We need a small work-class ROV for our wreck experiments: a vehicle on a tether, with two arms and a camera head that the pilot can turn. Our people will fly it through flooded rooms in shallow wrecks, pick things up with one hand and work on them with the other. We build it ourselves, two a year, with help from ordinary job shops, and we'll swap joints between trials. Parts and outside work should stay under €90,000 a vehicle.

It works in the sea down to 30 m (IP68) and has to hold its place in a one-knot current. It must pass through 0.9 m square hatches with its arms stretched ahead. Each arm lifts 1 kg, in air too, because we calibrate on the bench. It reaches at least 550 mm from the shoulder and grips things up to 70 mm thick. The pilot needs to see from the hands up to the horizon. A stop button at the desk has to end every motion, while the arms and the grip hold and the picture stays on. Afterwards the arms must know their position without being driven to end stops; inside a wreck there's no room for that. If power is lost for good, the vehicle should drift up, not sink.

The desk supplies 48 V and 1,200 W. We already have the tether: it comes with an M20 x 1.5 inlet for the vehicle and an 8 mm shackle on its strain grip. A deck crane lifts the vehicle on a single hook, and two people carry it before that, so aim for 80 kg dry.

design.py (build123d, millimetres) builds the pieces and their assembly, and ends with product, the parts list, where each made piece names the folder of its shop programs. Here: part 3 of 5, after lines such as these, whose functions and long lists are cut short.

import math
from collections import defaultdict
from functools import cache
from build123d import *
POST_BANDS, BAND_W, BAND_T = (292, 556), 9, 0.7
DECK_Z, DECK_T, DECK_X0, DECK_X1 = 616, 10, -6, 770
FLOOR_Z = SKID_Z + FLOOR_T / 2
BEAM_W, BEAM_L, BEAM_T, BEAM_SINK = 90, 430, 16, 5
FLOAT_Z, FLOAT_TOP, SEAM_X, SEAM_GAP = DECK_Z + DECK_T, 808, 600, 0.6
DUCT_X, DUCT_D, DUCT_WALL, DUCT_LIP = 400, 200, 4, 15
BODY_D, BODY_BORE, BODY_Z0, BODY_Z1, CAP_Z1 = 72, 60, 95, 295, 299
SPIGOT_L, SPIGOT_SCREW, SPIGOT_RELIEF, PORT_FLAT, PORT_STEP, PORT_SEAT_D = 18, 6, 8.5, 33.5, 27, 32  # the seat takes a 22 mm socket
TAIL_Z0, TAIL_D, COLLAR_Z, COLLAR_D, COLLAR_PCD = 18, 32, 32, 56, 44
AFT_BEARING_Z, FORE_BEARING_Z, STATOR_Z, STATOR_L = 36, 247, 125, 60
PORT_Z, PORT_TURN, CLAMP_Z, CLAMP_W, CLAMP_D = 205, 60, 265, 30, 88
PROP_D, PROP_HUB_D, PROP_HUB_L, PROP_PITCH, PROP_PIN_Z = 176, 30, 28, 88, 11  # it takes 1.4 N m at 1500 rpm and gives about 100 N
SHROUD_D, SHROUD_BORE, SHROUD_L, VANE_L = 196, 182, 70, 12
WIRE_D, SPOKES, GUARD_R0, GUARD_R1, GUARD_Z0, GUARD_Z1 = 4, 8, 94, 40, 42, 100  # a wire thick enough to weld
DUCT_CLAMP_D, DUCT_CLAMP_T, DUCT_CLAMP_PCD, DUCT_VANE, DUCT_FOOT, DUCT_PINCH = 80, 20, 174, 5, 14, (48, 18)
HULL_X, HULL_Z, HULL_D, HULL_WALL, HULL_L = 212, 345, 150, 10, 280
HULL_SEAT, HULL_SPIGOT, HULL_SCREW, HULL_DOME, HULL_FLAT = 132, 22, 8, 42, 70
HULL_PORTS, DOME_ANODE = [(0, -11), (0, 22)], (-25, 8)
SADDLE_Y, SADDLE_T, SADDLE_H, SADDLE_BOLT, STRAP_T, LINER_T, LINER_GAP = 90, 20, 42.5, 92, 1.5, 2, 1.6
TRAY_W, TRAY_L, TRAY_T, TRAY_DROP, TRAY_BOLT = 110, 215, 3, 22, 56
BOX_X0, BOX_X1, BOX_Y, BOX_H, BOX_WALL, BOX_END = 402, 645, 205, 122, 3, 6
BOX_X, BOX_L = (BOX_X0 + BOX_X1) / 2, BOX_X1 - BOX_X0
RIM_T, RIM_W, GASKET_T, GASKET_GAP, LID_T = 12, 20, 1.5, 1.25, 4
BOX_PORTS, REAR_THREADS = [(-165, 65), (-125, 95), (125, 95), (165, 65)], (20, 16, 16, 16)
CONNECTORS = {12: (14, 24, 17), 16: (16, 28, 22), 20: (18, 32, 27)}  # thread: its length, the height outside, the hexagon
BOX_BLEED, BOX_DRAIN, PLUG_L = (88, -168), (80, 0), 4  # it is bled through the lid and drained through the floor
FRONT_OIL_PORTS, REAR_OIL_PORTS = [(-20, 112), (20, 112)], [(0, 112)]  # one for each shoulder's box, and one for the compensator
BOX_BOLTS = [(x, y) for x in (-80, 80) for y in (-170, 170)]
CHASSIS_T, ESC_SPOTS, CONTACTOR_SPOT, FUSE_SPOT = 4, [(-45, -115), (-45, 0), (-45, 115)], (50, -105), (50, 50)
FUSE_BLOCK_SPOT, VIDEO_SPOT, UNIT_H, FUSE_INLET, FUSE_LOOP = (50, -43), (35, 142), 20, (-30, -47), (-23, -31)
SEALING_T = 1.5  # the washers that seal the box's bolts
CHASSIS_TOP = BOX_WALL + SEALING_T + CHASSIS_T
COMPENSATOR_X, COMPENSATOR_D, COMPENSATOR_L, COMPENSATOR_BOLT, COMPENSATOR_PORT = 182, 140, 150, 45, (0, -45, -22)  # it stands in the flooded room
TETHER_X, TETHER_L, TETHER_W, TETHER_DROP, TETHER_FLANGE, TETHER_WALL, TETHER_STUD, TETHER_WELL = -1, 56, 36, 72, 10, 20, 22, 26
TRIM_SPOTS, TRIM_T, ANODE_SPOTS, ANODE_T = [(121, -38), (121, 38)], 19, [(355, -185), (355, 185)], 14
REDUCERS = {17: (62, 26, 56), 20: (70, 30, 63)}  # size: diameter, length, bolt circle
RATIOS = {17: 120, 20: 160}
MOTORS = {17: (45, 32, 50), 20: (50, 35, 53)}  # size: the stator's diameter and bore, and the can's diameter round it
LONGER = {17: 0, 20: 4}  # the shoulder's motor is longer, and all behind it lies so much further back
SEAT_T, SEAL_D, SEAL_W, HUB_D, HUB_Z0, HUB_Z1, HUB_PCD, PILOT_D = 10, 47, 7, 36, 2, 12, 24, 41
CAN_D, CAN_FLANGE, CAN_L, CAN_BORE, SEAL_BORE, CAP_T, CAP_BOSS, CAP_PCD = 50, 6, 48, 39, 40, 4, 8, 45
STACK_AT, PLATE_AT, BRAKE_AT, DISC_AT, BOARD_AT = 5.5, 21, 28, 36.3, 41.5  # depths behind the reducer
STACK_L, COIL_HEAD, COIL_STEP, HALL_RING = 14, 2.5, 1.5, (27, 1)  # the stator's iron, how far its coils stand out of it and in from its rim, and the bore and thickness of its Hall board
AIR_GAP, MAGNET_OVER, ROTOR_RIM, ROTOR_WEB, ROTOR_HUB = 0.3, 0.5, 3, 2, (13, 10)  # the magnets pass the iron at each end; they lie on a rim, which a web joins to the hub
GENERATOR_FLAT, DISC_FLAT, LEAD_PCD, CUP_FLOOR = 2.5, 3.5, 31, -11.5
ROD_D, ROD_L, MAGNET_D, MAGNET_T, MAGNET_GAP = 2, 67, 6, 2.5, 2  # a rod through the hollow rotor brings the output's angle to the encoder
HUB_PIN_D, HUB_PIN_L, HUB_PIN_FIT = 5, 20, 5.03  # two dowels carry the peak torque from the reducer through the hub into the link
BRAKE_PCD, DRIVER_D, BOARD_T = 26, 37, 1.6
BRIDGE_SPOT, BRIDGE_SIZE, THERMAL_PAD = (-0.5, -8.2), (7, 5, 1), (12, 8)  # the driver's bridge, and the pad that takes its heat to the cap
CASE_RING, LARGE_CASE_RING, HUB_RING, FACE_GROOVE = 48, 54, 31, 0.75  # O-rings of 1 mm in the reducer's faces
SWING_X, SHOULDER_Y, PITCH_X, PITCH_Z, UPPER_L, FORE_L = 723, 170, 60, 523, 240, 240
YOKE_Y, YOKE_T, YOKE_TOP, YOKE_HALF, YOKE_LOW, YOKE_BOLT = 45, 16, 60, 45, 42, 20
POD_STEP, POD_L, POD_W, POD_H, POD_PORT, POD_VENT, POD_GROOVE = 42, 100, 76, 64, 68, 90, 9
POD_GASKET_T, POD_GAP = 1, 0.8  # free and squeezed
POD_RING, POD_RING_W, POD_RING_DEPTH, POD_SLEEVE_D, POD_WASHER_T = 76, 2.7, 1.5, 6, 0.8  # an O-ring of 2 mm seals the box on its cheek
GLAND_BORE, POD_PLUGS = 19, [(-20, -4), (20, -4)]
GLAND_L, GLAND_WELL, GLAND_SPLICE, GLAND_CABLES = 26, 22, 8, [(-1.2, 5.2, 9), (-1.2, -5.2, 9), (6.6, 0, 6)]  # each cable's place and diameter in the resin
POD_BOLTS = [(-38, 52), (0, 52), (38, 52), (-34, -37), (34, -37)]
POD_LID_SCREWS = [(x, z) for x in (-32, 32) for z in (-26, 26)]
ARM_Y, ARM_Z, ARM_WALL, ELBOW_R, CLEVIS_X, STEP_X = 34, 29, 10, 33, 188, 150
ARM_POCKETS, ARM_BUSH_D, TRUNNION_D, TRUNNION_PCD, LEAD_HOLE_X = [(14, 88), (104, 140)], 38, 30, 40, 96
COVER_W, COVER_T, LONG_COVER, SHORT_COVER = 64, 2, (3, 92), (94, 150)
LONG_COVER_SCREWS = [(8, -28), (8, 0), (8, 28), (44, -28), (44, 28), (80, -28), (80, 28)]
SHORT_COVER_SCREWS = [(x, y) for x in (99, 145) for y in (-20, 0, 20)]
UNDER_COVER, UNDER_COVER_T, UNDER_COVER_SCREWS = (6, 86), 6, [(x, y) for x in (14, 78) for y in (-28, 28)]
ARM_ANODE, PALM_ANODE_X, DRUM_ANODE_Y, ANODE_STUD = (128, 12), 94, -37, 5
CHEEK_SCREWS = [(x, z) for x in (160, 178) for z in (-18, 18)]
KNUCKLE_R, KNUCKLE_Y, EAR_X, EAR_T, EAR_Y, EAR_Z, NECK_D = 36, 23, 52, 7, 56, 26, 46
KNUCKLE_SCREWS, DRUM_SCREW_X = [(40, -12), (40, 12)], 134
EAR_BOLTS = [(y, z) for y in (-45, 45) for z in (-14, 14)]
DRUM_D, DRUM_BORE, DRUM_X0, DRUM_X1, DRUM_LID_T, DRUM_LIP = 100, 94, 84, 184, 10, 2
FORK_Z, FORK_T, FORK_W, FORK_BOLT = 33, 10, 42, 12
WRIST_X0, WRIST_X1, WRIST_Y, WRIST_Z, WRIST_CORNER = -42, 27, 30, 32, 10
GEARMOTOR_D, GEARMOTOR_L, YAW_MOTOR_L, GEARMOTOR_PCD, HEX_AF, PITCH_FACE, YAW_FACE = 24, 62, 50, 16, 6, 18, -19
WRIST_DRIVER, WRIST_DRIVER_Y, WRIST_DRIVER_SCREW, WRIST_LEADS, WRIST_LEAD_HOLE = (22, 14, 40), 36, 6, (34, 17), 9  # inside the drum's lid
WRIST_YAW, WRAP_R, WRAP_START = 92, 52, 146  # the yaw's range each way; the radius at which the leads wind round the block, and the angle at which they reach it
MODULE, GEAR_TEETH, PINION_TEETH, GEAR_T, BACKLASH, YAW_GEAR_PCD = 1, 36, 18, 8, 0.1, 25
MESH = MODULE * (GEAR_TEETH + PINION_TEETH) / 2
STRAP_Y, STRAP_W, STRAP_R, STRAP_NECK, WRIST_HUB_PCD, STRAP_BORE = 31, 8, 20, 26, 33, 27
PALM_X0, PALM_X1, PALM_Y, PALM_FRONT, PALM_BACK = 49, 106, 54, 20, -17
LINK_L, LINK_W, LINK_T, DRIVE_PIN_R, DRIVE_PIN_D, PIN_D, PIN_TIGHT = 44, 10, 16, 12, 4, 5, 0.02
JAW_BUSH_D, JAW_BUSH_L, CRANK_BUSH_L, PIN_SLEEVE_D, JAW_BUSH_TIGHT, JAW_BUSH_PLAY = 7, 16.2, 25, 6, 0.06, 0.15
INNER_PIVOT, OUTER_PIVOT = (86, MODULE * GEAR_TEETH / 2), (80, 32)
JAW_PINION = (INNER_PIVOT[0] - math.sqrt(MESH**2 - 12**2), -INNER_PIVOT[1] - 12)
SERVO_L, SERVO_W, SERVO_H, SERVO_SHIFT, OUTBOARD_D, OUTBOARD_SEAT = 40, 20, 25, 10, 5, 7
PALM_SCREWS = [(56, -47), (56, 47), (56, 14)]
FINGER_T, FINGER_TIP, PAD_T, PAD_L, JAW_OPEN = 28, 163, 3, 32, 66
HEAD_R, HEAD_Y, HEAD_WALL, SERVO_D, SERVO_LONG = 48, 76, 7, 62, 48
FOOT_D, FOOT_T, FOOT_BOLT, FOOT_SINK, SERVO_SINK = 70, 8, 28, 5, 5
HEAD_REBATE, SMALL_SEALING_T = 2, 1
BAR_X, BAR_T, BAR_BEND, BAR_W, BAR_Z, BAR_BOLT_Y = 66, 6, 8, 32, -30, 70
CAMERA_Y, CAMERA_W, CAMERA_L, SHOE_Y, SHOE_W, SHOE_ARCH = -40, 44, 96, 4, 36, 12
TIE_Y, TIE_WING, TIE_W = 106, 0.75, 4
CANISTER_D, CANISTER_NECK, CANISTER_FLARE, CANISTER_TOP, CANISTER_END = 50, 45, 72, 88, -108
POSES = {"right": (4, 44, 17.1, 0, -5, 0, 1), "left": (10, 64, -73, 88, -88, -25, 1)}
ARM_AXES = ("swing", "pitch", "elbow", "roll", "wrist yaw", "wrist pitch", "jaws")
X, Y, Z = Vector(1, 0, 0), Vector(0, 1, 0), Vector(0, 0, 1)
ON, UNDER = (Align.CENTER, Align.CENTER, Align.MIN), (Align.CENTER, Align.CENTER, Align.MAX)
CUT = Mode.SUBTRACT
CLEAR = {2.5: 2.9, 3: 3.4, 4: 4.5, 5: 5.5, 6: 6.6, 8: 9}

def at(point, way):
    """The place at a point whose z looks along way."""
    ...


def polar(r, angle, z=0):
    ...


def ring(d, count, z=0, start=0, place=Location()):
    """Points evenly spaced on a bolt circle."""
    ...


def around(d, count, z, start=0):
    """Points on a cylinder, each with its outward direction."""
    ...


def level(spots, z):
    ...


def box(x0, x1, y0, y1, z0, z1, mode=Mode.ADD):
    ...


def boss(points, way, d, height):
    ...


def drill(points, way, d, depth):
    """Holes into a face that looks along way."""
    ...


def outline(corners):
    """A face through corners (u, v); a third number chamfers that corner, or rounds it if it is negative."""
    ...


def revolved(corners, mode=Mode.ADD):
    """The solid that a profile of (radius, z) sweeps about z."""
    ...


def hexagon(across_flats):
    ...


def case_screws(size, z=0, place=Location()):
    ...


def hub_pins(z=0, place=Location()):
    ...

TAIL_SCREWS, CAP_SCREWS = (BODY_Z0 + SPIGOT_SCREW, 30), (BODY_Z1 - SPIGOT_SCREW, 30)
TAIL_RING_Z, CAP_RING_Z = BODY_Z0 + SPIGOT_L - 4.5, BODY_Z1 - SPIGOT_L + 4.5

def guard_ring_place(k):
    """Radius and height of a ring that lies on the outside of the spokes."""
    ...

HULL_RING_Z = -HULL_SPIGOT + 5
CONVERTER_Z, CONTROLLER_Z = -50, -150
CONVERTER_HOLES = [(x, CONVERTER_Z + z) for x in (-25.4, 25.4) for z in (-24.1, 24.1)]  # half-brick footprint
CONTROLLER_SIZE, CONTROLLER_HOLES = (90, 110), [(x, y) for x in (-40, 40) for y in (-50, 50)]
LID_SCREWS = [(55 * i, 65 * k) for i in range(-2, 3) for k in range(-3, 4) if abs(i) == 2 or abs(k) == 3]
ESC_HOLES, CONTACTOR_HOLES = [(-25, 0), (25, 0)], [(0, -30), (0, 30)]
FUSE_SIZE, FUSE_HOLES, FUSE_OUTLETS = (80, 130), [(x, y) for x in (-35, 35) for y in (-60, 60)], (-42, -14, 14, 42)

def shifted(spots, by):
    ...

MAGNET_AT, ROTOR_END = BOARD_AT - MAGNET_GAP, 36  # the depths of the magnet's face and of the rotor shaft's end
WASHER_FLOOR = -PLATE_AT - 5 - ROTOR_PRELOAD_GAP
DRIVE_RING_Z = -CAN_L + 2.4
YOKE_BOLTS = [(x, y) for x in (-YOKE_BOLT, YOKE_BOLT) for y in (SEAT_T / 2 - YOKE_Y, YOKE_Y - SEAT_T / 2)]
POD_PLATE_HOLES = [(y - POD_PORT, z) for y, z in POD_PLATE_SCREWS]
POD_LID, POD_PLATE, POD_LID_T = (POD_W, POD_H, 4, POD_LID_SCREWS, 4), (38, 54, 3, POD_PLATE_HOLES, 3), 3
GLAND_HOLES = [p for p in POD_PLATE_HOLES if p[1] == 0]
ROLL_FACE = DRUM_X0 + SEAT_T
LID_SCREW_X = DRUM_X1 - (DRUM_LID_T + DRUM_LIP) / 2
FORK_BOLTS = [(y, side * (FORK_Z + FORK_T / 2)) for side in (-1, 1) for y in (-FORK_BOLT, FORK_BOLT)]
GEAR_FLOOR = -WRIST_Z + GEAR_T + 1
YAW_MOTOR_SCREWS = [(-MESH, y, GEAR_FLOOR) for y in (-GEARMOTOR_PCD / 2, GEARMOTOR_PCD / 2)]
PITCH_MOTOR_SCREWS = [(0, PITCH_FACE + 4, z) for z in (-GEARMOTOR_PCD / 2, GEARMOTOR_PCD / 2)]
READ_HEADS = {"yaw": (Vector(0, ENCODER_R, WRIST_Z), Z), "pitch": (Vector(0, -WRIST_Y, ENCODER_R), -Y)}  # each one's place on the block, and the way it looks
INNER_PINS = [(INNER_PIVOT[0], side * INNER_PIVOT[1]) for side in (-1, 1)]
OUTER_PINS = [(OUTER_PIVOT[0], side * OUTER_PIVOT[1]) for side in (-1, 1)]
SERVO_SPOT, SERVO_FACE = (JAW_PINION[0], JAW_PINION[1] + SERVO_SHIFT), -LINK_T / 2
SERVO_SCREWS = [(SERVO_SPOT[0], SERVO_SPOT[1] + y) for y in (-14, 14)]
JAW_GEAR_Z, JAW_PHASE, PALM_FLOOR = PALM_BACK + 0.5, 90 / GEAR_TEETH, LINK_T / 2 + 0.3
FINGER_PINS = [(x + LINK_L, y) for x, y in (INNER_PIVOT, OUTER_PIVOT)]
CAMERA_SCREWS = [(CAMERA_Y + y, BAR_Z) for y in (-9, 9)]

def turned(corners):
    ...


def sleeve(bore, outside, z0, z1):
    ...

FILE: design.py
def make_hex_bolt():
    with BuildPart() as piece:
        extrude(hexagon(13), 5.3, dir=Z)
        boss([(0, 0, 0)], -Z, 8, 16)
        drill([(0, 0, 5.3)], Z, 8.5, 1)
    return piece.part


def face_groove(ring_bore, z, way):
    """The seat of a 1 mm O-ring in a face that looks up (1) or down (-1)."""
    r, floor = ring_bore / 2, z - way * FACE_GROOVE
    revolved([(r - 0.2, z), (r + 1.2, z), (r + 1.2, floor), (r - 0.2, floor)], CUT)


def make_reducer_case(size):
    d, length, _ = REDUCERS[size]
    with BuildPart() as piece:
        revolved([(PILOT_D / 2, -length), (d / 2, -length, 0.3), (d / 2, 0, 0.3), (SEAL_D / 2 - 0.02, 0), (SEAL_D / 2 - 0.02, SEAT_T - SEAL_W, 0.3), (PILOT_D / 2, SEAT_T - SEAL_W), (PILOT_D / 2, -3), (PILOT_D / 2 + 2, -5), (PILOT_D / 2, -7)])
        drill(case_screws(size), Z, CLEAR[3], length)
        face_groove(CASE_RING, 0, 1)
        face_groove(LARGE_CASE_RING if size == 20 else CASE_RING, -length, -1)
    return piece.part


def flange_output(back):
    r = PILOT_D / 2 - 0.05
    with BuildPart() as piece:
        revolved([(0, HUB_Z0 + 2.5), (4.98, HUB_Z0 + 2.5, 0.3), (4.98, HUB_Z0), (r, HUB_Z0), (r, -3), (r + 2, -5), (r, -7), *back])
        drill(ring(HUB_PCD, 6, HUB_Z0), Z, 4, 11)
        drill(hub_pins(HUB_Z0), Z, HUB_PIN_FIT, 6)
        face_groove(HUB_RING, HUB_Z0, 1)
    return piece.part


def make_flexspline(size):
    """All its holes are blind, so that none leads the sea past the hub's O-ring."""
    r, length = PILOT_D / 2 - 0.05, REDUCERS[size][1]
    with BuildPart() as piece:
        add(flange_output([(r, 3 - length), (r - 0.8, 3 - length), (r - 0.8, CUP_FLOOR), (0, CUP_FLOOR)]))
        drill([(0, 0, CUP_FLOOR)], -Z, ROD_D + 0.04, ROD_L - MAGNET_AT - LONGER[size] - length - CUP_FLOOR)
    return piece.part


def make_wave_generator():
    r = PILOT_D / 2 - 0.9
    with BuildPart() as piece:
        revolved([(3.01, 2), (7, 2), (7, 3), (r, 3), (r, 9), (7, 9), (7, 13), (3.01, 13)])
        box(GENERATOR_FLAT + 0.02, 4, -3, 3, 3, 13)
    return piece.part


def make_joint_stator(size):
    """Iron and potted coils; the Hall board at its back reaches in behind the magnets, and carries the leads."""
    r, bore, front, back = MOTORS[size][0] / 2 - 0.02, MOTORS[size][1] / 2, -STACK_AT, -STACK_AT - STACK_L - LONGER[size]
    coils, end, (hole, board) = r - COIL_STEP, back - COIL_HEAD, HALL_RING
    return turned([(bore, front + COIL_HEAD, 0.5), (coils, front + COIL_HEAD, 0.5), (coils, front), (r, front), (r, back, 0.5), (coils, back), (coils, end, 0.5), (hole / 2, end), (hole / 2, end + board), (bore, end + board)])


def make_joint_rotor(size):
    r, half, (hub, length) = MOTORS[size][1] / 2 - AIR_GAP, (STACK_L + LONGER[size]) / 2, ROTOR_HUB
    side = [(5.02, length / 2 - 0.5), (5.52, length / 2), (hub / 2, length / 2), (hub / 2, ROTOR_WEB / 2), (r - ROTOR_RIM, ROTOR_WEB / 2), (r - ROTOR_RIM, half + MAGNET_OVER), (r, half + MAGNET_OVER)]
    return turned([(u, v - STACK_AT - half) for u, v in side] + [(u, -v - STACK_AT - half) for u, v in side[::-1]])


def make_brake_magnet():
    with BuildPart() as piece:
        revolved([(5.5, -BRAKE_AT), (16, -BRAKE_AT), (16, -BRAKE_AT - 8), (5.5, -BRAKE_AT - 8)])
        drill(ring(BRAKE_PCD, 2, -BRAKE_AT), Z, CLEAR[2.5], 8)
        drill(ring(32, 2, -BRAKE_AT, 90), Z, 7, 8)
    return piece.part


def make_brake_disc():
    with BuildPart() as piece:
        revolved([(4.01, -BRAKE_AT - 2), (5.45, -BRAKE_AT - 2), (5.45, -DISC_AT), (10, -DISC_AT), (10, -DISC_AT - 1.5), (4.01, -DISC_AT - 1.5)])
        box(DISC_FLAT + 0.02, 4.5, -2.5, 2.5, -BRAKE_AT - 2, -DISC_AT - 1.5)
    return piece.part


def make_angle_connector():
    with BuildPart() as piece:
        revolved([(0, -CAP_BOSS), (4, -CAP_BOSS, 0.5), (4, 0), (6, 0), (6, 9, 2), (0, 9)])
        boss([(0, 0, 4.5)], X, 8, 11)
    return piece.part


def make_small_connector():
    with BuildPart() as piece:
        revolved([(0, -8), (4, -8, 0.5), (4, 0), (4.5, 0), (4.5, 10), (3, 12), *[c for z in (14, 18, 22) for c in ((3, z), (2.3, z + 1), (3, z + 2))], (2.5, 26), (0, 26)])
        extrude(hexagon(10), 4, dir=Z)
    return piece.part


def make_bulkhead_connector(thread):
    stud, height, across_flats = CONNECTORS[thread]
    r = thread / 2
    with BuildPart() as piece:
        revolved([(0, -stud), (r, -stud, 0.8), (r, 0), (r + 2, 0), (r + 2, height - 6, 1), (r, height - 6), (r, height), (0, height)])
        extrude(hexagon(across_flats), 5, dir=Z)
    return piece.part


def make_tether_connector():
    with BuildPart() as piece:
        revolved([(0, -TETHER_STUD), (10, -TETHER_STUD, 0.8), (10, 0), (13, 0), (13, 18, 1), (11, 18), (11, 24), (0, 24)])
        extrude(hexagon(27), 6, dir=Z)
    return piece.part


def make_gland_potting():
    """The cables' jackets end in it, and only their soldered cores go on, so that no oil creeps along them."""
    with BuildPart() as piece:
        Cylinder(GLAND_WELL / 2, GLAND_L, align=ON)
        for x, y, d in GLAND_CABLES:
            drill([(x, y, GLAND_L)], Z, d, GLAND_L - GLAND_SPLICE)
        drill([(0, 0, 0)], -Z, 3, GLAND_SPLICE - 1)
    return piece.part


def make_tether_potting():
    """Round the inlet's stud, the joints of its tails and the first length of the cable's jacket."""
    r = TETHER_WELL / 2
    return turned([(10, TETHER_WALL), (r, TETHER_WALL), (r, TETHER_L), (6, TETHER_L), (6, TETHER_STUD), (10, TETHER_STUD)])


def make_oil_elbow():
    with BuildPart() as piece:
        revolved([(0, -5), (2.5, -5, 0.4), (2.5, 0), (4.5, 0), (4.5, 17, 1), (0, 17)])
        boss([(0, 0, 12)], X, 9, 13)
    return piece.part


def make_gearmotor(length):
    with BuildPart() as piece:
        revolved([(0, -length), (GEARMOTOR_D / 2 - 0.05, -length, 0.5), (GEARMOTOR_D / 2 - 0.05, 0, 0.3), (3.55, 0), (3.55, -10), (4.55, -10), (4.55, -12), (0, -12)])
        drill(ring(GEARMOTOR_PCD, 2), Z, 3, 6)
    return piece.part


def make_hex_output(neck, outboard=0):
    """A gearmotor's or servo's output: a journal, a hexagon to drive with, and maybe a second journal beyond it."""
    with BuildPart() as piece:
        revolved([(0, -11.95), (4.5, -11.95), (4.5, -10.05), (3.5, -10.05), (3.5, neck), (0, neck)])
        extrude(Pos(0, 0, neck) * hexagon(HEX_AF - 0.02), GEAR_T, dir=Z)
        if outboard:
            boss([(0, 0, neck + GEAR_T)], Z, OUTBOARD_D, outboard)
    return piece.part


def make_wrist_driver():
    with BuildPart() as piece:
        Box(*WRIST_DRIVER, align=ON)
        drill([(x, 0, 0) for x in (-WRIST_DRIVER_SCREW, WRIST_DRIVER_SCREW)], -Z, 3, 8)
    return piece.part


def make_jaw_servo():
    with BuildPart() as piece:
        with BuildSketch():
            with Locations((0, SERVO_SHIFT)):
                RectangleRounded(SERVO_W, SERVO_L, 3.5)
        extrude(amount=-SERVO_H)
        revolved([(0, 0), (3.55, 0), (3.55, -10), (4.55, -10), (4.55, -12), (0, -12)], CUT)
        drill([(0, SERVO_SHIFT + y, -SERVO_H) for y in (-14, 14)], -Z, 3, 6)
    return piece.part


def make_head_servo():
    with BuildPart() as piece:
        revolved([(0, -SERVO_LONG), (SERVO_D / 2, -SERVO_LONG, 2), (SERVO_D / 2, 0, 0.3), (SEAL_D / 2 - 0.02, 0), (SEAL_D / 2 - 0.02, SEAT_T - SEAL_W, 0.3), (PILOT_D / 2, SEAT_T - SEAL_W), (PILOT_D / 2, -3), (PILOT_D / 2 + 2, -5), (PILOT_D / 2, -7),
                  (PILOT_D / 2, -12), (0, -12)])
        drill(ring(REDUCERS[17][2], 4, 0, 45), Z, 3, 8)
        face_groove(CASE_RING, 0, 1)
    return piece.part


def make_head_servo_flange():
    return flange_output([(PILOT_D / 2 - 0.05, -11.9), (0, -11.9)])


def make_thruster_stator():
    z0, z1, coil = STATOR_Z, STATOR_Z + STATOR_L, 26.5
    return turned([(18, z0), (19, z0 - 8), (coil, z0 - 8), (coil, z0), (BODY_BORE / 2 - 0.02, z0), (BODY_BORE / 2 - 0.02, z1), (coil, z1), (coil, z1 + 8), (19, z1 + 8), (18, z1)])


def make_thermal_pad():
    """As it lies squeezed between board and cap, with the bridge sunk into it."""
    with BuildPart() as piece:
        Box(*THERMAL_PAD, CAN_L - BOARD_AT - BOARD_T, align=ON)
        Box(*BRIDGE_SIZE, align=ON, mode=CUT)
    return piece.part


def module(length, width, height, foot, holes, foot_t=3):
    """A potted unit on a flange."""
    with BuildPart() as piece:
        Box(length, width, height, align=ON)
        Box(*foot, foot_t, align=ON)
        drill(level(holes, height), Z, CLEAR[3], height)
    return piece.part


def make_converter():
    return module(58, 61, 13, (58, 61), [(x, z - CONVERTER_Z) for x, z in CONVERTER_HOLES])


def make_thruster_driver():
    return module(40, 90, 26, (60, 90), ESC_HOLES)


def make_contactor():
    return module(44, 46, 52, (44, 70), CONTACTOR_HOLES)


def make_compensator():
    r, (x, y, z) = COMPENSATOR_D / 2, COMPENSATOR_PORT
    with BuildPart() as piece:
        revolved([(0, 0), (r, 0, 1), (r, COMPENSATOR_L, 6), (0, COMPENSATOR_L)])
        boss([(x, y, 0), (x, -y, 0)], -Z, 16, -z)  # the oil's outlet; the fill and relief valves
        drill([(u, 0, 0) for u in (-COMPENSATOR_BOLT, COMPENSATOR_BOLT)], -Z, 6, 12)
    return piece.part


def make_weight(length, width, height, m, holes):
    with BuildPart() as piece:
        Box(length, width, height, align=ON)
        drill([(0, y, height) for y in holes], Z, CLEAR[m], height)
    return piece.part


def make_strap_liner():
    r = HULL_D / 2 + LINER_GAP
    with BuildPart() as piece:
        add(sleeve(2 * (r - LINER_T), 2 * r, -SADDLE_T / 2, SADDLE_T / 2))
        split(bisect_by=Plane.XZ, keep=Keep.BOTTOM)
    return piece.part


def make_anode():
    return turned([(3.3, 0), (22, 0), (18, ANODE_T), (3.3, ANODE_T)])


def make_camera():
    """A boxed CCD camera with a C-mount; its tripod face lies on x = 0."""
    with BuildPart() as piece:
        box(0, CAMERA_W, -CAMERA_W / 2, CAMERA_W / 2, -16, CAMERA_L - 16)
        fillet(piece.edges().filter_by(Axis.Z), 2)
        drill([(CAMERA_W / 2, 0, -16)], -Z, 25.4, 5)
        drill([(0, y - CAMERA_Y, 0) for y, _ in CAMERA_SCREWS], -X, 4, 8)
        drill([(CAMERA_W, y, z) for y, z in ((-15, 6), (8, 42))], X, 3.5, 1)  # its cover's sunk screws
        box(CAMERA_W - 0.3, CAMERA_W, -16, 12, 50, CAMERA_L - 22, CUT)  # the seat of its rating plate
        box(CAMERA_W, CAMERA_W + 3, -11, 11, -16, -9)  # the boss of the lens mount's lock
    return piece.part


def make_lens():
    return turned([(0, -4), (12.7, -4), (12.7, 0), (18, 0), (18, 8), (20, 8), (20, 30), (19, 30), (19, 33), (21, 33), (21, 54), (18, 54), (16, 49), (0, 51)])


def make_dome_port():
    with BuildPart() as piece:
        with BuildSketch(Plane.XZ):
            with BuildLine():
                ThreePointArc((0, -20), (15, -15.5), (26, -4))
                Polyline((26, -4), (27.9, -4), (27.9, 0), (22, 0))
                ThreePointArc((22, 0), (13, -11), (0, -15))
                Line((0, -15), (0, -20))
            make_face()
        revolve(axis=Axis.Z)
    return piece.part


def make_bullet_camera():
    return turned([(0, -14), (9, -14), (9, 0), (17.9, 0), (17.9, 56, 1), (0, 56)])


def make_clamp_worm(d):
    """The screw and its housing, on a band round that diameter."""
    with BuildPart() as piece:
        boss([(-11, -d / 2 - 4.2, BAND_W / 2)], X, 8, 22)
        Cylinder(d / 2 + BAND_T, BAND_W, align=ON, mode=CUT)
    return piece.part


def make_band_clamp():
    with BuildPart() as piece:
        add([sleeve(CANISTER_D, CANISTER_D + 2 * BAND_T, 0, BAND_W), make_clamp_worm(CANISTER_D)])
    return piece.part


def make_cable_tie():
    """Round the crossbar and the leads on its upper edge."""
    x, z = BAR_T / 2, BAR_W / 2
    with BuildPart() as piece:
        with BuildSketch(Plane.XZ):
            add(outline([(-x - 1, -z - 1, -1), (x + 1, -z - 1, -1), (x + 1, z - 6), (x + 12, z + 2, -3), (x + 10, z + 12, -3), (-x - 1, z + 1)]))
            add(outline([(-x, -z), (x, -z), (x, z - 5.5), (x + 11, z + 2.5, -2), (x + 9.4, z + 10.2, -2), (-x, z + 0.5)]), mode=CUT)
        extrude(amount=TIE_W / 2, both=True)
        box(x + 0.5, x + 5, -TIE_W / 2 - 1, TIE_W / 2 + 1, z - 14, z - 8)
    return piece.part


def make_reflector_lamp():
    return turned([(0, 0), (25, 0), (25, 4), (22, 4), (18, 16), (9, 26), (7, 38), (0, 38)])


def make_thread_insert():
    return sleeve(6, 7, -8, 0)


# ---------------------------------------------------------------- putting together
PLACES, BODIES, FRAMES = defaultdict(list), defaultdict(list, frame=[]), {"frame": ("frame", Location())}
JOINS, JOINTS, COUPLES, LOOPS, DRIVES, TOOLS, CABLES = [], [], [], [], [], [], []
FLIP = Rot(180, 0, 0)


def xyz(v):
    return [round(c, 4) for c in Vector(v)]


class Bench:
    """Puts copies in their places, in one link's coordinates, and notes the order of the work."""

    def __init__(self, name, frame, body, steps=None):
        self.name, self.frame, self.body, self.steps = name, frame, body, [] if steps is None else steps

    def moved(self, place=Location(), body=None):
        return Bench(self.name, self.frame * place, body or self.body, self.steps)

    def aside(self, name, place=Location(), body=None):
        return Bench(f"{self.name}, {name}", self.frame * place, body or self.body)

    def point(self, p=(0, 0, 0)):
        return xyz((self.frame * Pos(p)).position)

    def way(self, v):
        return xyz(Vector(self.point(v)) - Vector(self.point()))

    def copy(self, piece, place=Location(), body=None):
        PLACES[piece].append(self.frame * place)
        BODIES[body or self.body].append(name := f"{piece}-{len(PLACES[piece])}")
        return name

    def step(self, names, way, travel):
        how = {"path": [self.way(v) for v in way]} if isinstance(way, list) else {"from": self.way(way), "travel": travel}
        self.steps.append({"put": names} | (how if self.steps else {}))
        return names

    def put(self, piece, place=Location(), way=Z, travel=120, body=None, **joins):
        name, = self.step([self.copy(piece, place, body)], way, travel)
        for how, others in joins.items():
            JOINS.extend([name, other, how] for other in ([others] if isinstance(others, str) else others))
        return name

    def wrap(self, piece, place, how, **joins):
        """A band that is opened or tied round its seat, or resin that is poured."""
        self.steps.append({"put": [name := self.copy(piece, place)], "in_place": how})
        JOINS.extend([name, other, join] for join, other in joins.items())

    def each(self, piece, points, way, travel=60, path=None):
        return self.step([self.copy(piece, at(p, way)) for p in points], path or way, travel)

    def screws(self, piece, points, way, path=None):
        return self.each(piece, points, way, int(piece.rpartition("x")[2]) + 4, path)

    def radial(self, piece, spots):
        for point, way in spots:
            self.screws(piece, [point], way)

    def unit(self, parts, place=Location(), way=Z, travel=120):
        """The parts of a bought unit, each (piece, body) or (piece, body, its turn)."""
        return self.step([self.copy(piece, place * (turn[0] if turn else Location()), body) for piece, body, *turn in parts], way, travel)

    def take(self, group, way=Z, travel=200):
        self.steps.append({"group": group.name, "steps": group.steps})
        self.step(["@" + group.name], way, travel)

    def hinge(self, name, on, moves, axis, ends=None, pose=0, point=(0, 0, 0), **words):
        JOINTS.append({"name": name, "type": "hinge", "on": on, "moves": moves, "at": self.point(point), "axis": self.way(axis)} | ({"range": [e - pose for e in ends]} if ends else {}) | words)


def joint_drive(link, place, size, joint, output, turn, speed, sense=1, outlet=0):
    """A drive on its seat in link. turn: the output's angle about the drive's z; sense: -1 if the joint turns the other way."""
    length, ratio = REDUCERS[size][1], RATIOS[size]
    grade, rotor, setback = "Large" if size == 20 else "Small", f"{joint} rotor", Pos(0, 0, -LONGER[size])
    seat_side, drive = link.moved(place), Bench(f"{joint} drive", link.frame * place * Pos(0, 0, -length), link.body)
    tail, bearing = drive.moved(setback), [("Rotor bearing outer", link.body), ("Rotor bearing inner", rotor)]
    housing = drive.put(f"{grade} motor housing")
    back = tail.aside("bearing plate")
    plate = back.put("Bearing plate", press=housing)
    back.put("Rotor wave washer", Pos(0, 0, WASHER_FLOOR), Z, 20)  # it takes up the lengths' tolerances, and preloads both bearings
    back.put("Lead grommet", Pos(0, LEAD_PCD / 2, -BRAKE_AT) * FLIP, -Z, 20, press=plate)
    tail.take(back, Z, 60)
    stator = drive.put(f"{grade} stator", travel=60, glue=housing)
    spindle = drive.aside("spindle", body=rotor)
    shaft = spindle.put(f"{grade} rotor shaft")
    magnets = spindle.put(f"{grade} rotor", glue=shaft)
    rear = spindle.unit(bearing, setback * Pos(0, 0, -PLATE_AT - 5), -Z, 20)
    drive.take(spindle, Z, 80)
    face = drive.aside("front plate")
    shield = face.put(f"{grade} front plate", press=housing)
    front = face.unit(bearing, Pos(0, 0, -5), -Z, 20)
    drive.take(face, Z, 40)
    _, disc = tail.unit([("Brake magnet", link.body), ("Brake disc", rotor)], way=-Z, travel=40)
    drive.put("Large case O-ring" if size == 20 else "Case O-ring", Pos(0, 0, FACE_GROOVE / 2), Z, 20)
    _, flexspline, generator = drive.unit([(f"{grade} reducer case", link.body, Pos(0, 0, length)), (f"{grade} flexspline", output, Pos(0, 0, length) * Rot(0, 0, turn)), (f"{grade} wave generator", rotor)], travel=40)
    rod = tail.put("Sense rod", Pos(0, 0, -MAGNET_AT), -Z, 90, output, glue=flexspline)
    tail.put("Encoder magnet", Pos(0, 0, -MAGNET_AT), -Z, 20, output, glue=rod)
    tail.each("Driver spacer", ring(BRAKE_PCD, 2, -BRAKE_AT - 8), -Z, 30)
    board_place = Pos(0, 0, -BOARD_AT) * FLIP
    board = tail.put("Driver board", board_place, -Z, 30)
    tail.screws("Cap screw M2.5x20", ring(BRAKE_PCD, 2, -BOARD_AT - BOARD_T), -Z)
    tail.put("Thermal pad", board_place * Pos(*BRIDGE_SPOT, BOARD_T), -Z, 20, glue=board)  # the cap presses it 1.1 thinner
    lid, socket = tail.aside("cap"), at((0, 0, -CAN_L - CAP_BOSS), -Z) * Rot(0, 0, outlet)
    lid.put("Drive cap")
    lid.put("Drive O-ring", Pos(0, 0, DRIVE_RING_Z), Z, 20)
    lid.put("Angle connector", socket, -Z, 20)
    tail.take(lid, -Z, 40)
    tail.screws("Cap screw M2.5x8", ring(CAP_PCD, 3, -CAN_L - CAP_T, 90), -Z)
    drive.put("Case O-ring", Pos(0, 0, length - FACE_GROOVE / 2), Z, 10)
    seat_side.take(drive, -Z, 130)
    seat_side.screws(f"Cap screw M3x{45 if size == 20 else 40}", case_screws(size, -length - CAN_FLANGE), -Z)
    JOINS.extend([[generator, shaft, "glue"], [disc, shaft, "glue"], [front[1], shaft, "glue"], [rear[1], shaft, "glue"], [front[0], shield, "press"]])
    drive.hinge(rotor, link.body, rotor, Z)
    COUPLES.append({"follows": rotor, "drive": joint, "ratio": -ratio * sense, "between": [generator, flexspline], "unit": True})
    DRIVES.append({"joint": joint, "by": [stator, magnets], "rated": 34 if size == 20 else 16, "peak": 57 if size == 20 else 37, "speed": speed, "brake": True})  # the reducer passes on 70%
    FRAMES[joint] = link.body, tail.frame
    FRAMES[f"{joint} plug"] = link.body, tail.frame * socket * Pos(11, 0, 4.5)


def sealed_hub(link, place, wall, output, turn, dowels=2):
    side = link.moved(place)
    side.put("Joint seal", Pos(0, 0, SEAT_T) * FLIP, Z, 20, press=wall)  # open toward the water, with its back on the reducer's pilot
    side.put("Hub O-ring", Pos(0, 0, HUB_Z0 - FACE_GROOVE / 2), Z, 20, output)
    if not dowels:
        side.put("Output hub", Rot(0, 0, turn), Z, 20, output)
        return
    press = side.aside(f"hub for the {output}", Rot(0, 0, turn), output)  # its dowels go in on the bench, so that no force passes the output bearing
    hub = press.put("Output hub")
    for spot in hub_pins((HUB_Z0 + HUB_Z1 - HUB_PIN_L) / 2)[:dowels]:
        press.put(f"Dowel {HUB_PIN_D}x{HUB_PIN_L}", Pos(spot), Z, 25, press=hub)
    side.take(press, Z, 25)


def gear_turn(direction, gear):
    """The pinion's angle when it stands in that direction from a gear that is turned by gear."""
    return direction + 180 + 180 / PINION_TEETH + (direction - gear) * GEAR_TEETH / PINION_TEETH


def build_hand(side, frame, jaw):
    hand = Bench(f"{side} hand", frame, f"{side} hand")
    palm = hand.put("Palm")
    hand.put("Button anode", at((PALM_ANODE_X, 0, PALM_FLOOR), -Z), -Z, 35)
    hand.put("Encoder ring", at(-Y * STRAP_Y, Y), [Y * 5, -X * 50], glue=palm)
    for piece, length, spots in (("Dowel 5x40", 40, INNER_PINS), ("Dowel 5x28", 28, OUTER_PINS)):
        for x, y in spots:
            hand.put(piece, Pos(x, y, PALM_FRONT - length), Z, 45, press=palm)
    turn = gear_turn(math.degrees(math.atan2(JAW_PINION[1] + INNER_PIVOT[1], JAW_PINION[0] - INNER_PIVOT[0])), JAW_PHASE - jaw)
    pinion_body, spindle = f"{side} jaw pinion", Pos(*JAW_PINION, SERVO_FACE) * Rot(0, 180, 0)
    servo = hand.unit([("Jaw servo", hand.body), ("Jaw servo output", pinion_body, Rot(0, 0, -turn))], spindle, -Z, 45)
    hand.screws("Countersunk screw M3x8", level(SERVO_SCREWS, PALM_FRONT), Z)
    pinion = hand.put("Pinion", Pos(*JAW_PINION, JAW_GEAR_Z) * Rot(0, 0, turn), -Z, 20, pinion_body, glue=servo[1])
    gears = []
    for s, name in ((-1, f"{side} jaws"), (1, f"{side} second jaw")):
        inner, outer, finger = f"{name} crank", f"{name} rocker", f"{name} finger"
        crank, rocker = (Pos(x, s * y, 0) * Rot(0, 0, s * jaw) for x, y in (INNER_PIVOT, OUTER_PIVOT))
        shift = Pos(polar(LINK_L, s * jaw) - X * LINK_L) * Rot(90 - 90 * s, 0, 0)
        claw = hand.aside(f"{name} claw", body=finger)
        tip = claw.put("Finger", shift)
        claw.put("Jaw pad", shift * Pos(0, PAD_T, 0) * Rot(90, 0, 0), -Y * s, 20, glue=tip)
        driven, idle = claw.aside("crank", crank, inner), claw.aside("rocker", rocker, outer)
        link, follower = driven.put("Jaw link"), idle.put("Jaw link")
        driven.put("Jaw bush", Pos(LINK_L, 0, -JAW_BUSH_L / 2), Z, 20, press=link)
        insulator = driven.put("Pin sleeve", Pos(DRIVE_PIN_R, 0, -LINK_T / 2), Z, 20, press=link)
        bearing = driven.put("Crank bush", Pos(0, 0, (PALM_BACK + PALM_FLOOR - CRANK_BUSH_L) / 2), Z, 30, press=link)
        gears.append(driven.put("Jaw gear", Pos(0, 0, JAW_GEAR_Z) * Rot(0, 0, JAW_PHASE), -Z, 20, press=bearing))
        driven.put("Dowel 4x24", Pos(DRIVE_PIN_R, 0, JAW_GEAR_Z + 0.2), Z, 30, press=[insulator, gears[-1]])
        for x in (0, LINK_L):
            idle.put("Jaw bush", Pos(x, 0, -JAW_BUSH_L / 2), Z, 20, press=follower)
        claw.take(driven, -X, 40)
        claw.take(idle, -X, 40)
        for x, y in FINGER_PINS:
            claw.put("Dowel 5x28", shift * Pos(x, y, -FINGER_T / 2), Z, 35, press=tip)
        hand.take(claw, -Z, 50)
        at_rest = {"after": {f"{side} {axis}": 0 for axis in ARM_AXES[:-1]}}
        hand.moved(crank).hinge(name, hand.body, inner, Z * s, (0, JAW_OPEN), jaw, **(at_rest if s < 0 else {}))
        hand.moved(rocker).hinge(outer, hand.body, outer, Z * s, (0, JAW_OPEN), jaw)
        hand.moved(crank).hinge(finger, inner, finger, -Z * s, (0, JAW_OPEN), jaw, (LINK_L, 0, 0))
        LOOPS.append({"between": [finger, outer], "at": hand.moved(rocker).point((LINK_L, 0, 0)), "axis": hand.way(Z)})
    cover = hand.put("Palm cover", Pos(0, 0, PALM_BACK - 4), -Z, 20)
    hand.put("Pinion bush", Pos(*JAW_PINION, PALM_BACK - 4), -Z, 10, press=cover)
    hand.screws("Button screw M3x10", level(PALM_SCREWS, PALM_BACK - 4), -Z)
    hand.hinge(pinion_body, hand.body, pinion_body, Z, point=(*JAW_PINION, JAW_GEAR_Z))
    COUPLES.append({"follows": pinion_body, "drive": f"{side} jaws", "ratio": GEAR_TEETH / PINION_TEETH, "between": [pinion, gears[0]]})
    COUPLES.append({"follows": f"{side} second jaw", "drive": f"{side} jaws", "ratio": 1, "between": gears[::-1]})
    DRIVES.append({"joint": f"{side} jaws", "by": servo, "rated": 4.5, "peak": 6, "speed": 36, "brake": True})  # the servo's worm locks itself, and the pads keep the grip pressed
    TOOLS.append({"on": palm, "at": hand.point((FINGER_TIP - 15, 0, 0)), "payload_kg": 1})
    return hand


def build_wrist(side, frame, yaw, pitch, jaw):
    """Hand, wrist block, fork and the drum's lid; frame lies on the forearm, at the wrist."""
    fork_body, pinion_body, hand_body = f"{side} drum", f"{side} yaw pinion", f"{side} hand"
    wrist = Bench(f"{side} wrist", frame * Rot(0, 0, yaw), f"{side} wrist")
    fork, palm = wrist.moved(Rot(0, 0, -yaw), fork_body), wrist.moved(Rot(0, pitch, 0), hand_body)
    block = wrist.put("Wrist block")
    for face, way in READ_HEADS.values():
        wrist.put("Encoder head", at(face, way), way, 20, glue=block)
    turn = gear_turn(180, -yaw)
    yaw_motor = wrist.unit([("Yaw gearmotor", wrist.body, Rot(0, 0, 90)), ("Yaw gearmotor output", pinion_body, Rot(0, 0, -turn))], Pos(-MESH, 0, YAW_FACE) * FLIP, Z, 70)
    wrist.screws("Countersunk screw M3x8", YAW_MOTOR_SCREWS, -Z)
    pinion = wrist.put("Pinion", Pos(-MESH, 0, 0.5 - WRIST_Z) * Rot(0, 0, turn), -Z, 20, pinion_body, glue=yaw_motor[1])
    wrist.put("Pitch bush", at(Y * WRIST_Y, Y), Y, 20, press=block)
    palm.take(build_hand(side, palm.frame, jaw), X, 80)
    pitch_motor = wrist.unit([("Gearmotor", wrist.body, Rot(0, 0, 90)), ("Gearmotor output", hand_body, Rot(0, 0, pitch))], at((0, PITCH_FACE, 0), Y), -Y, 90)
    wrist.screws("Countersunk screw M3x8", PITCH_MOTOR_SCREWS, Y)
    for way, piece, bonded in ((Y, "Wrist hub", pitch_motor[1:]), (-Y, "Wrist journal", [])):  # a retaining compound of medium strength, which lets go when warmed
        face = at(way * (STRAP_Y + STRAP_W), way)
        palm.put(piece, face, way, 25, glue=bonded)
        palm.screws("Button screw M3x10", ring(WRIST_HUB_PCD, 8, 4, 22.5, face), way)
    for flip, way in ((FLIP, -Z), (Location(), Z)):
        cheek = fork.aside("rear cheek" if way == -Z else "front cheek", flip)
        plate = cheek.put("Fork cheek")
        if way == -Z:
            gear = cheek.put("Yaw gear", Pos(0, 0, FORK_Z) * FLIP, -Z, 20)
            cheek.screws("Cap screw M3x12", ring(YAW_GEAR_PCD, 2, FORK_Z + 5, 90), Z)
        else:
            cheek.put("Encoder ring", Pos(0, 0, FORK_Z) * FLIP, -Z, 20, glue=plate)
        cheek.put("Yaw bush", Pos(0, 0, FORK_Z + FORK_T), Z, 20, press=plate)
        fork.take(cheek, way, 30)
        wrist.put("Yaw trunnion", flip, way, 25)
        wrist.screws("Button screw M4x25", [way * (FORK_Z + FORK_T + 3.5)], way)
    lid, outside = fork.aside("drum lid", Pos(ROLL_FACE - FORE_L, 0, 0) * Rot(0, -90, 0)), ROLL_FACE - DRUM_X1
    disc = lid.put("Drum lid")
    for s in (-1, 1):
        lid.put("Wrist grommet", Pos(s * WRIST_LEADS[1], WRIST_LEADS[0], outside) * FLIP, -Z, 15, press=disc)
    lid.put("Button anode", Pos(0, DRUM_ANODE_Y, outside + DRUM_LID_T), Z, 10)
    lid.put("Wrist driver", Pos(0, WRIST_DRIVER_Y, outside + DRUM_LID_T), Z, 20)
    lid.screws("Button screw M3x16", [(x, WRIST_DRIVER_Y, outside) for x in (-WRIST_DRIVER_SCREW, WRIST_DRIVER_SCREW)], -Z)
    fork.take(lid, -X, 30)
    fork.screws("Cap screw M4x20", [(DRUM_X1 - DRUM_LID_T - FORE_L, y, z) for y, z in FORK_BOLTS], -X)
    fork.hinge(f"{side} wrist yaw", fork_body, wrist.body, Z, (-WRIST_YAW, WRIST_YAW), yaw)
    wrist.hinge(pinion_body, wrist.body, pinion_body, Z, point=(-MESH, 0, GEAR_FLOOR))
    wrist.hinge(f"{side} wrist pitch", wrist.body, hand_body, Y, (-60, 60), pitch, after={f"{side} wrist yaw": -yaw})  # it moves at any yaw, but beyond 60 of yaw the controller, which reads both angles from absolute encoders, narrows it, down to the 37 that the fork leaves the straps
    COUPLES.append({"follows": pinion_body, "drive": f"{side} wrist yaw", "ratio": GEAR_TEETH / PINION_TEETH, "between": [pinion, gear]})
    DRIVES.append({"joint": f"{side} wrist yaw", "by": yaw_motor, "rated": 3, "peak": 4.5, "speed": 60, "brake": False})
    DRIVES.append({"joint": f"{side} wrist pitch", "by": pitch_motor, "rated": 3, "peak": 4, "speed": 60, "brake": False})
    FRAMES.update({link.body: (link.body, link.frame) for link in (fork, wrist, palm)})
    return wrist

def build_arm(side, beam, beam_plate):
    """One arm, from its swing drive on the beam to its fingers. s is 1 on the right, where the outer side is -y."""
    s = 1 if side == "right" else -1
    swing, pitch, elbow, roll, yaw, wrist_pitch, jaw = POSES[side]
    inward, handed = Y * s, Rot(0, 0, 90 - 90 * s)
    base = Pos(SWING_X, -s * SHOULDER_Y, DECK_Z - BEAM_T + SEAT_T)
    shoulder_frame = Pos(SWING_X, -s * SHOULDER_Y, PITCH_Z) * Rot(0, 0, s * swing) * Pos(PITCH_X, 0, 0)
    upper_frame = shoulder_frame * Rot(0, pitch, 0)
    fore_frame = upper_frame * Pos(UPPER_L, 0, 0) * Rot(0, elbow, 0)
    shoulder_body, upper_body, fore_body, drum_body = (f"{side} {link}" for link in ("shoulder", "upper arm", "forearm", "drum"))

    joint_drive(beam, base * Rot(0, 180, 0), 20, f"{side} swing", shoulder_body, -s * swing, 30, -1)
    sealed_hub(beam, base * Rot(0, 180, 0), beam_plate, shoulder_body, -s * swing)

    drum = Bench(f"{side} forearm", fore_frame * Rot(roll, 0, 0), drum_body)
    fore, roll_seat = drum.moved(Rot(-roll, 0, 0), fore_body), Pos(ROLL_FACE, 0, 0) * Rot(0, -90, 0)
    can = drum.put("Forearm drum", roll_seat)
    drum.screws("Button screw M3x6", [(DRUM_SCREW_X, 0, DRUM_D / 2)], Z)
    joint_drive(drum, roll_seat, 17, f"{side} roll", fore_body, roll, 60, 1, 270)
    sealed_hub(drum, roll_seat, can, fore_body, roll)
    fore.put("Cross plate", way=-X, travel=30)
    fore.screws("Cap screw M4x20", ring(HUB_PCD, 6, place=at((DRUM_X0 - 7, 0, 0), X)), -X)
    knuckle = fore.put("Elbow knuckle", Rot(90 - 90 * s, 0, 0), -X, 40)
    fore.screws("Cap screw M5x16", [(EAR_X, y, z) for y, z in EAR_BOLTS], -X)
    fore.screws("Button screw M3x6", level(KNUCKLE_SCREWS, EAR_Z), Z)
    elbow_seat = at(inward * (SEAT_T - KNUCKLE_Y), -inward)
    joint_drive(fore, elbow_seat, 17, f"{side} elbow", upper_body, s * elbow, 45, s, 180)
    sealed_hub(fore, elbow_seat, knuckle, upper_body, s * elbow)
    drum.take(build_wrist(side, drum.frame * Pos(FORE_L, 0, 0), yaw, wrist_pitch, jaw), X, 70)
    drum.moved(roll_seat).radial("Countersunk screw M3x10", around(DRUM_D, 4, ROLL_FACE - LID_SCREW_X, 45))

    arm = Bench(f"{side} arm", shoulder_frame, shoulder_body)
    upper = arm.moved(Rot(0, pitch, 0), upper_body)
    outer, inner = arm.moved(handed * Pos(0, -YOKE_Y, 0)), arm.moved(handed * Pos(0, YOKE_Y - SEAT_T, 0))
    cheek, pitch_seat = outer.put("Drive cheek"), at((0, 0, 0), Y)
    joint_drive(outer, pitch_seat, 20, f"{side} pitch", upper_body, s * pitch, 30, s, 90 + 90 * s)
    sealed_hub(outer, pitch_seat, cheek, upper_body, s * pitch)
    link = upper.put(f"{side.title()} upper arm", way=inward, travel=30)
    upper.screws("Cap screw M4x25", ring(HUB_PCD, 6, place=at(inward * (ARM_WALL - ARM_Y), inward)), inward)
    upper.put("Shoulder bush", at(inward * ARM_Y, inward), inward, 20, press=link)
    inner.put("Idler cheek", way=Y, travel=30)
    trunnion = inner.put("Shoulder trunnion", at(Y * SEAT_T, Y), Y, 30)
    inner.put("Cable bush", at(Y * (SEAT_T + 4), Y), Y, 30, press=trunnion)
    inner.screws("Cap screw M3x12", ring(TRUNNION_PCD, 3, 4, 90, at(Y * SEAT_T, Y)), Y)
    arm.put("Shoulder top", travel=30)
    arm.screws("Cap screw M5x20", level(YOKE_BOLTS, YOKE_TOP + YOKE_T - 6), Z)
    pod = outer.aside("pod")
    pod.put("Shoulder pod")
    pod.put("Pod O-ring", at(-Y * POD_RING_DEPTH / 2, Y), Y, 10)
    pod.each("Pod sleeve", [(x, 0, z) for x, z in POD_BOLTS], -Y, POD_L)
    outer.take(pod, -Y, 120)
    outer.each("Washer M4", [(x, -POD_STEP, z) for x, z in POD_BOLTS], -Y, POD_L)
    outer.screws("Cap screw M4x50", [(x, -POD_STEP - POD_WASHER_T, z) for x, z in POD_BOLTS], -Y)
    outer.put("Oil elbow", Pos(0, -POD_VENT, POD_H / 2) * Rot(0, 0, 90 - 90 * s), Z, 10)
    lid = outer.moved(at(-Y * POD_L, -Y))
    lid.put("Lid gasket", travel=20)
    lid.put("Pod lid", Pos(0, 0, POD_GAP), travel=20)
    lid.screws("Button screw M4x12", level(POD_LID_SCREWS, POD_GAP + POD_LID_T), Z)
    lid.each("Bleed plug", level(POD_PLUGS, POD_GAP + POD_LID_T), Z, 10)
    front, rear = (outer.moved(at(way * (POD_W / 2 + POD_GAP) - Y * POD_PORT, way) * Rot(0, 0, 90)) for way in (X * s, -X * s))
    for port in (front, rear):
        port.put("Plate gasket", Pos(0, 0, -POD_GAP), travel=20)
    front.put("Pod plate", travel=20)
    front.screws("Button screw M3x10", level(POD_PLATE_HOLES, COVER_T), Z)
    outlet = rear.aside("outlet")
    flange = outlet.put("Gland plate")
    gland = outlet.put("Pod gland", Pos(0, 0, COVER_T), travel=20, glue=flange)
    inboard = Vector(rear.way(X)).dot(Vector(outer.way(Y))) > 0
    outlet.wrap("Gland potting", Pos(0, 0, COVER_T) * Rot(0, 0, 0 if inboard else 180), "poured", glue=gland)
    rear.take(outlet, Z, 20)
    rear.screws("Button screw M3x10", level([p for p in POD_PLATE_HOLES if p not in GLAND_HOLES], COVER_T), Z)
    rear.screws("Cap screw M3x35", level(GLAND_HOLES, COVER_T + GLAND_L), Z)
    upper.take(drum, inward, 130)
    upper.screws("Cap screw M4x20", ring(HUB_PCD, 6, place=at(X * UPPER_L - inward * (ARM_Y - 4), -inward)), -inward)
    upper.put("Elbow cap", at(X * UPPER_L - inward * ARM_Y, -inward), -inward, 20)
    upper.screws("Button screw M4x10", [X * UPPER_L - inward * (ARM_Y + 2)], -inward)
    strap = upper.aside("elbow cheek", Rot(90 - 90 * s, 0, 0) * Pos(0, ARM_Y - ARM_WALL / 2, 0))
    plate = strap.put("Elbow cheek")
    strap.put("Elbow bush", at((UPPER_L, -ARM_WALL / 2, 0), -Y), -Y, 20, press=plate)
    upper.take(strap, inward, 70)
    upper.screws("Cap screw M4x12", [Vector(x, 0, z) + inward * (ARM_Y - 4) for x, z in CHEEK_SCREWS], inward)
    for cover, spots in (("Long cover", LONG_COVER_SCREWS), ("Short cover", SHORT_COVER_SCREWS)):
        upper.put(cover, Pos(0, 0, ARM_Z), [Z * 0.5, X * 60, Z * 40] if cover == "Long cover" else Z, 20)
        upper.screws("Button screw M3x6", level(spots, ARM_Z + COVER_T), Z)
    upper.put("Under cover", Pos(0, 0, -ARM_Z - UNDER_COVER_T), -Z, 20)
    upper.screws("Button screw M3x12", level(UNDER_COVER_SCREWS, -ARM_Z - UNDER_COVER_T), -Z)
    upper.put("Button anode", at(Vector(ARM_ANODE[0], 0, ARM_ANODE[1]) + inward * ARM_Y, inward), inward, 10)

    arm.hinge(f"{side} swing", "frame", shoulder_body, Z, (-45, 45), s * swing, (-PITCH_X, 0, YOKE_TOP + YOKE_T))
    upper.hinge(f"{side} pitch", shoulder_body, upper_body, Y, (-30, 90), pitch)  # under the head the controller keeps it below the canisters; swung outward it has its whole range
    fore.hinge(f"{side} elbow", upper_body, fore_body, Y, (-120, 30), elbow)
    fore.hinge(f"{side} roll", fore_body, drum_body, X, (-90, 90), roll, (DRUM_X0, 0, 0))
    FRAMES.update({link.body: (link.body, link.frame) for link in (arm, upper, fore)})
    return arm


def build_thruster(name, frame, propeller, shrouded):
    unit, rotor = Bench(f"{name} thruster", frame, "frame"), f"{name} propeller"
    bearing = [("Thruster bearing outer", "frame"), ("Thruster bearing inner", rotor)]
    body = unit.put("Thruster body")
    stator = unit.put("Thruster stator", way=-Z, glue=body)
    tail = unit.aside("tail")
    cone = tail.put("Thruster tail")
    for z in (TAIL_Z0 + SEAL_W, TAIL_Z0):  # two, with grease between them; their open sides face the water, which presses the lips on
        tail.put("Shaft seal", Pos(0, 0, z), -Z, 20, press=cone)
    tail.put("Thruster O-ring", Pos(0, 0, TAIL_RING_Z), Z, 20)
    unit.take(tail, -Z, 40)
    unit.radial("Countersunk screw M3x10", around(BODY_D, 3, *TAIL_SCREWS))
    spindle = unit.aside("spindle", body=rotor)
    shaft = spindle.put("Thruster shaft")
    magnets = spindle.put("Thruster rotor", travel=150, glue=shaft)
    for z, way in ((AFT_BEARING_Z, -Z), (FORE_BEARING_Z, Z)):  # pressed on by their inner rings
        JOINS.append([spindle.unit(bearing, Pos(0, 0, z), way, 80)[1], shaft, "press"])
    spindle.put("Seal sleeve", Pos(0, 0, PROP_HUB_L / 2), -Z, 70, glue=shaft)
    unit.take(spindle, Z, 300)
    unit.put("Thruster connector", at((0, -PORT_FLAT, PORT_Z), -Y), -Y, 18)  # its tails are plugged to the stator's through the open end; the closed motor is leak-tested on the bench
    cap = unit.aside("cap")
    cap.put("Thruster cap")
    cap.put("Wave washer", Pos(0, 0, FORE_BEARING_Z + 8), -Z, 20)  # it presses with more than thrust and sea pressure together
    cap.put("Thruster O-ring", Pos(0, 0, CAP_RING_Z), -Z, 50)
    unit.take(cap, Z, 60)
    unit.radial("Countersunk screw M3x10", around(BODY_D, 3, *CAP_SCREWS))
    if shrouded:
        duct = unit.aside("shroud")
        shroud = duct.put("Shroud")
        spokes = [duct.copy("Guard spoke", Rot(0, 0, 22.5 + k * 360 / SPOKES)) for k in range(SPOKES)]
        guard = duct.aside("guard")
        guard.step(spokes, Z, 0)
        for k, size in enumerate(("Large", "Middle", "Small")):
            guard.put(f"{size} guard ring", Pos(0, 0, guard_ring_place(k)[1]), Z, 80, weld=spokes)
        duct.take(guard, Z, 30)
        JOINS.extend([spoke, shroud, "glue"] for spoke in spokes)
        unit.take(duct, -Z, 160)
        unit.screws("Cap screw M4x20", ring(COLLAR_PCD, 3, COLLAR_Z - VANE_L, 90), -Z)
    else:
        collar = unit.moved(frame.inverse() * Pos(DUCT_X, 0, FLOAT_Z))
        collar.put("Duct clamp", travel=180, clamp=body)
        collar.screws("Cap screw M5x25", [(*DUCT_PINCH, DUCT_CLAMP_T / 2)], Y)
    unit.put("Dowel 3x20", at((-10, 0, PROP_PIN_Z), X), X, 20, rotor, press=shaft)
    unit.put(propeller, way=-Z, travel=60, body=rotor)
    unit.put("Propeller nut", Pos(0, 0, -PROP_HUB_L / 2) * FLIP, -Z, 15, rotor)
    unit.hinge(rotor, "frame", rotor, Z)
    DRIVES.append({"joint": rotor, "by": [stator, magnets], "rated": 1.5, "peak": 3, "speed": 9000, "brake": False})
    FRAMES[f"{name} thruster"] = "frame", frame
    return unit, body


def build_hull():
    hull = Bench("pressure housing", Pos(HULL_X, 0, HULL_Z) * Rot(90, 0, 0), "frame")
    hull.put("Pressure tube")
    hull.put("Button anode", at((0, -HULL_D / 2, 0), -Y), -Y, 10)  # the tube and each dome have their own, on a bare thread
    for name, turn, way, fittings in (("far end", 180, -Z, ("Power connector", "Depth sensor")), ("near end", 0, Z, ("Power connector", "Vent plug"))):
        end = hull.aside(name, Rot(0, turn, 0) * Pos(0, 0, HULL_L / 2))
        end.put("End dome")
        end.put("Hull O-ring", Pos(0, 0, HULL_RING_Z), -Z, 20)
        for piece, port in zip(fittings, HULL_PORTS):
            end.put(piece, Pos(*port, HULL_DOME), Z, 20)
        end.put("Button anode", Pos(*DOME_ANODE, HULL_DOME), Z, 10)
        if way == Z:
            tray = end.moved(Pos(0, 0, -HULL_SPIGOT))
            tray.put("Board tray", way=-Z, travel=20)
            tray.screws("Cap screw M4x10", [(x, -TRAY_DROP + 14, -TRAY_T) for x in (-TRAY_BOLT, TRAY_BOLT)], -Z)
            tray.put("Converter", at((0, -TRAY_DROP, CONVERTER_Z), Y), Y, 60)
            tray.screws("Cap screw M3x16", [(x, -TRAY_DROP + 13, z) for x, z in CONVERTER_HOLES], Y)
            mount_board(tray.moved(at((0, -TRAY_DROP, CONTROLLER_Z), Y)), "Controller board", CONTROLLER_HOLES)
            FRAMES["tray"] = "frame", tray.frame
        hull.take(end, way, 260)
        hull.radial("Countersunk screw M4x16", around(HULL_D, 4, way.Z * (HULL_L / 2 - HULL_SCREW), 45))
    return hull


SPACER_L = 7


def mount_board(bench, piece, holes):
    bench.each("Board spacer", level(holes, 0), Z, 20)
    bench.put(piece, Pos(0, 0, SPACER_L), Z, 40)
    bench.screws("Cap screw M3x12", level(holes, SPACER_L + BOARD_T), Z)


def build_box(vehicle):
    case = Bench("junction box", Pos(BOX_X, 0, FLOOR_Z), "frame")
    trough, ends = case.put("Box trough"), []
    faces = [Location(Plane(way * (BOX_L / 2 - BOX_END), x_dir=Z.cross(way), z_dir=way)) for way in (X, -X)]
    for piece, face, way in zip(("Box end", "Rear box end"), faces, (X, -X)):
        ends.append(case.put(piece, face, way, 30, weld=trough))
    case.put("Box rim", Pos(0, 0, BOX_H), Z, 30, weld=[trough, *ends])
    front, rear = (case.moved(face) for face in faces)
    fittings = {12: ("Bulkhead connector", "Connector nut"), 16: ("Thruster connector", "Thruster connector nut"), 20: ("Power connector", "Power connector nut")}
    for wall, threads, oil_ports in ((front, [12] * len(BOX_PORTS), FRONT_OIL_PORTS), (rear, REAR_THREADS[::-1], REAR_OIL_PORTS)):
        for port in oil_ports:
            wall.put("Oil elbow", Pos(*port, BOX_END) * Rot(0, 0, 90), Z, 10)
        for port, thread in zip(BOX_PORTS, threads):
            wall.each(fittings[thread][0], [(*port, BOX_END)], Z, 20)
            wall.each(fittings[thread][1], [(*port, 0)], -Z, path=[-Z * 35, Y * 90])
    case.each("Bleed plug", [(*BOX_DRAIN, 0)], -Z, 10)
    vehicle.take(case, [Z * 22, X * 330])
    inside = vehicle.moved(case.frame)
    inside.each("Sealing washer", level(BOX_BOLTS, BOX_WALL), Z, 150)
    chassis = inside.aside("chassis", Pos(0, 0, CHASSIS_TOP))
    chassis.put("Box chassis", Pos(0, 0, -CHASSIS_T))
    units = [("Thruster driver", spot) for spot in ESC_SPOTS] + [("Thruster fuse block", FUSE_BLOCK_SPOT), ("Video multiplexer", VIDEO_SPOT)]
    for piece, spot, holes in [(*unit, ESC_HOLES) for unit in units] + [("Contactor", CONTACTOR_SPOT, CONTACTOR_HOLES)]:
        chassis.put(piece, Pos(*spot, 0), Z, 60)
        chassis.screws("Button screw M3x6", level(shifted(holes, spot), 3), Z)
    mount_board(chassis.moved(Pos(*FUSE_SPOT, 0)), "Fuse board", FUSE_HOLES)
    inside.take(chassis, [Z * 140, X * 300])
    inside.each("Sealing washer", level(BOX_BOLTS, CHASSIS_TOP), Z, 150)
    inside.each("Cap screw M6x16", level(BOX_BOLTS, CHASSIS_TOP + SEALING_T), Z, 150)
    top = BOX_H + RIM_T
    inside.put("Box gasket", Pos(0, 0, top), [Z * 10, X * 300])
    inside.put("Box lid", Pos(0, 0, top + GASKET_GAP), [Z * 10, X * 300])
    inside.screws("Button screw M4x12", level(LID_SCREWS, top + GASKET_GAP + LID_T), Z)
    inside.each("Bleed plug", [(*BOX_BLEED, top + GASKET_GAP + LID_T)], Z, 10)
    FRAMES["box"] = "frame", case.frame


def sealed_screws(side):
    """The four screws of a servo's seat, which pass through the head's wall."""
    side.each("Small sealing washer", ring(REDUCERS[17][2], 4, SEAT_T - SERVO_SINK, 45), Z, 10)
    side.screws("Cap screw M3x12", ring(REDUCERS[17][2], 4, SEAT_T - SERVO_SINK + SMALL_SEALING_T, 45), Z)


def head_servo(head, place, way, output, turn, joint):
    unit = head.aside(f"{joint} servo", place)
    servo = unit.unit([("Head servo", head.body), ("Head servo flange", output, Rot(0, 0, turn))])
    unit.put("Case O-ring", Pos(0, 0, -FACE_GROOVE / 2), Z, 10)
    head.take(unit, way, 120)
    DRIVES.append({"joint": joint, "by": servo, "rated": 7, "peak": 14, "speed": 45, "brake": False})
    sealed_screws(head.moved(place))
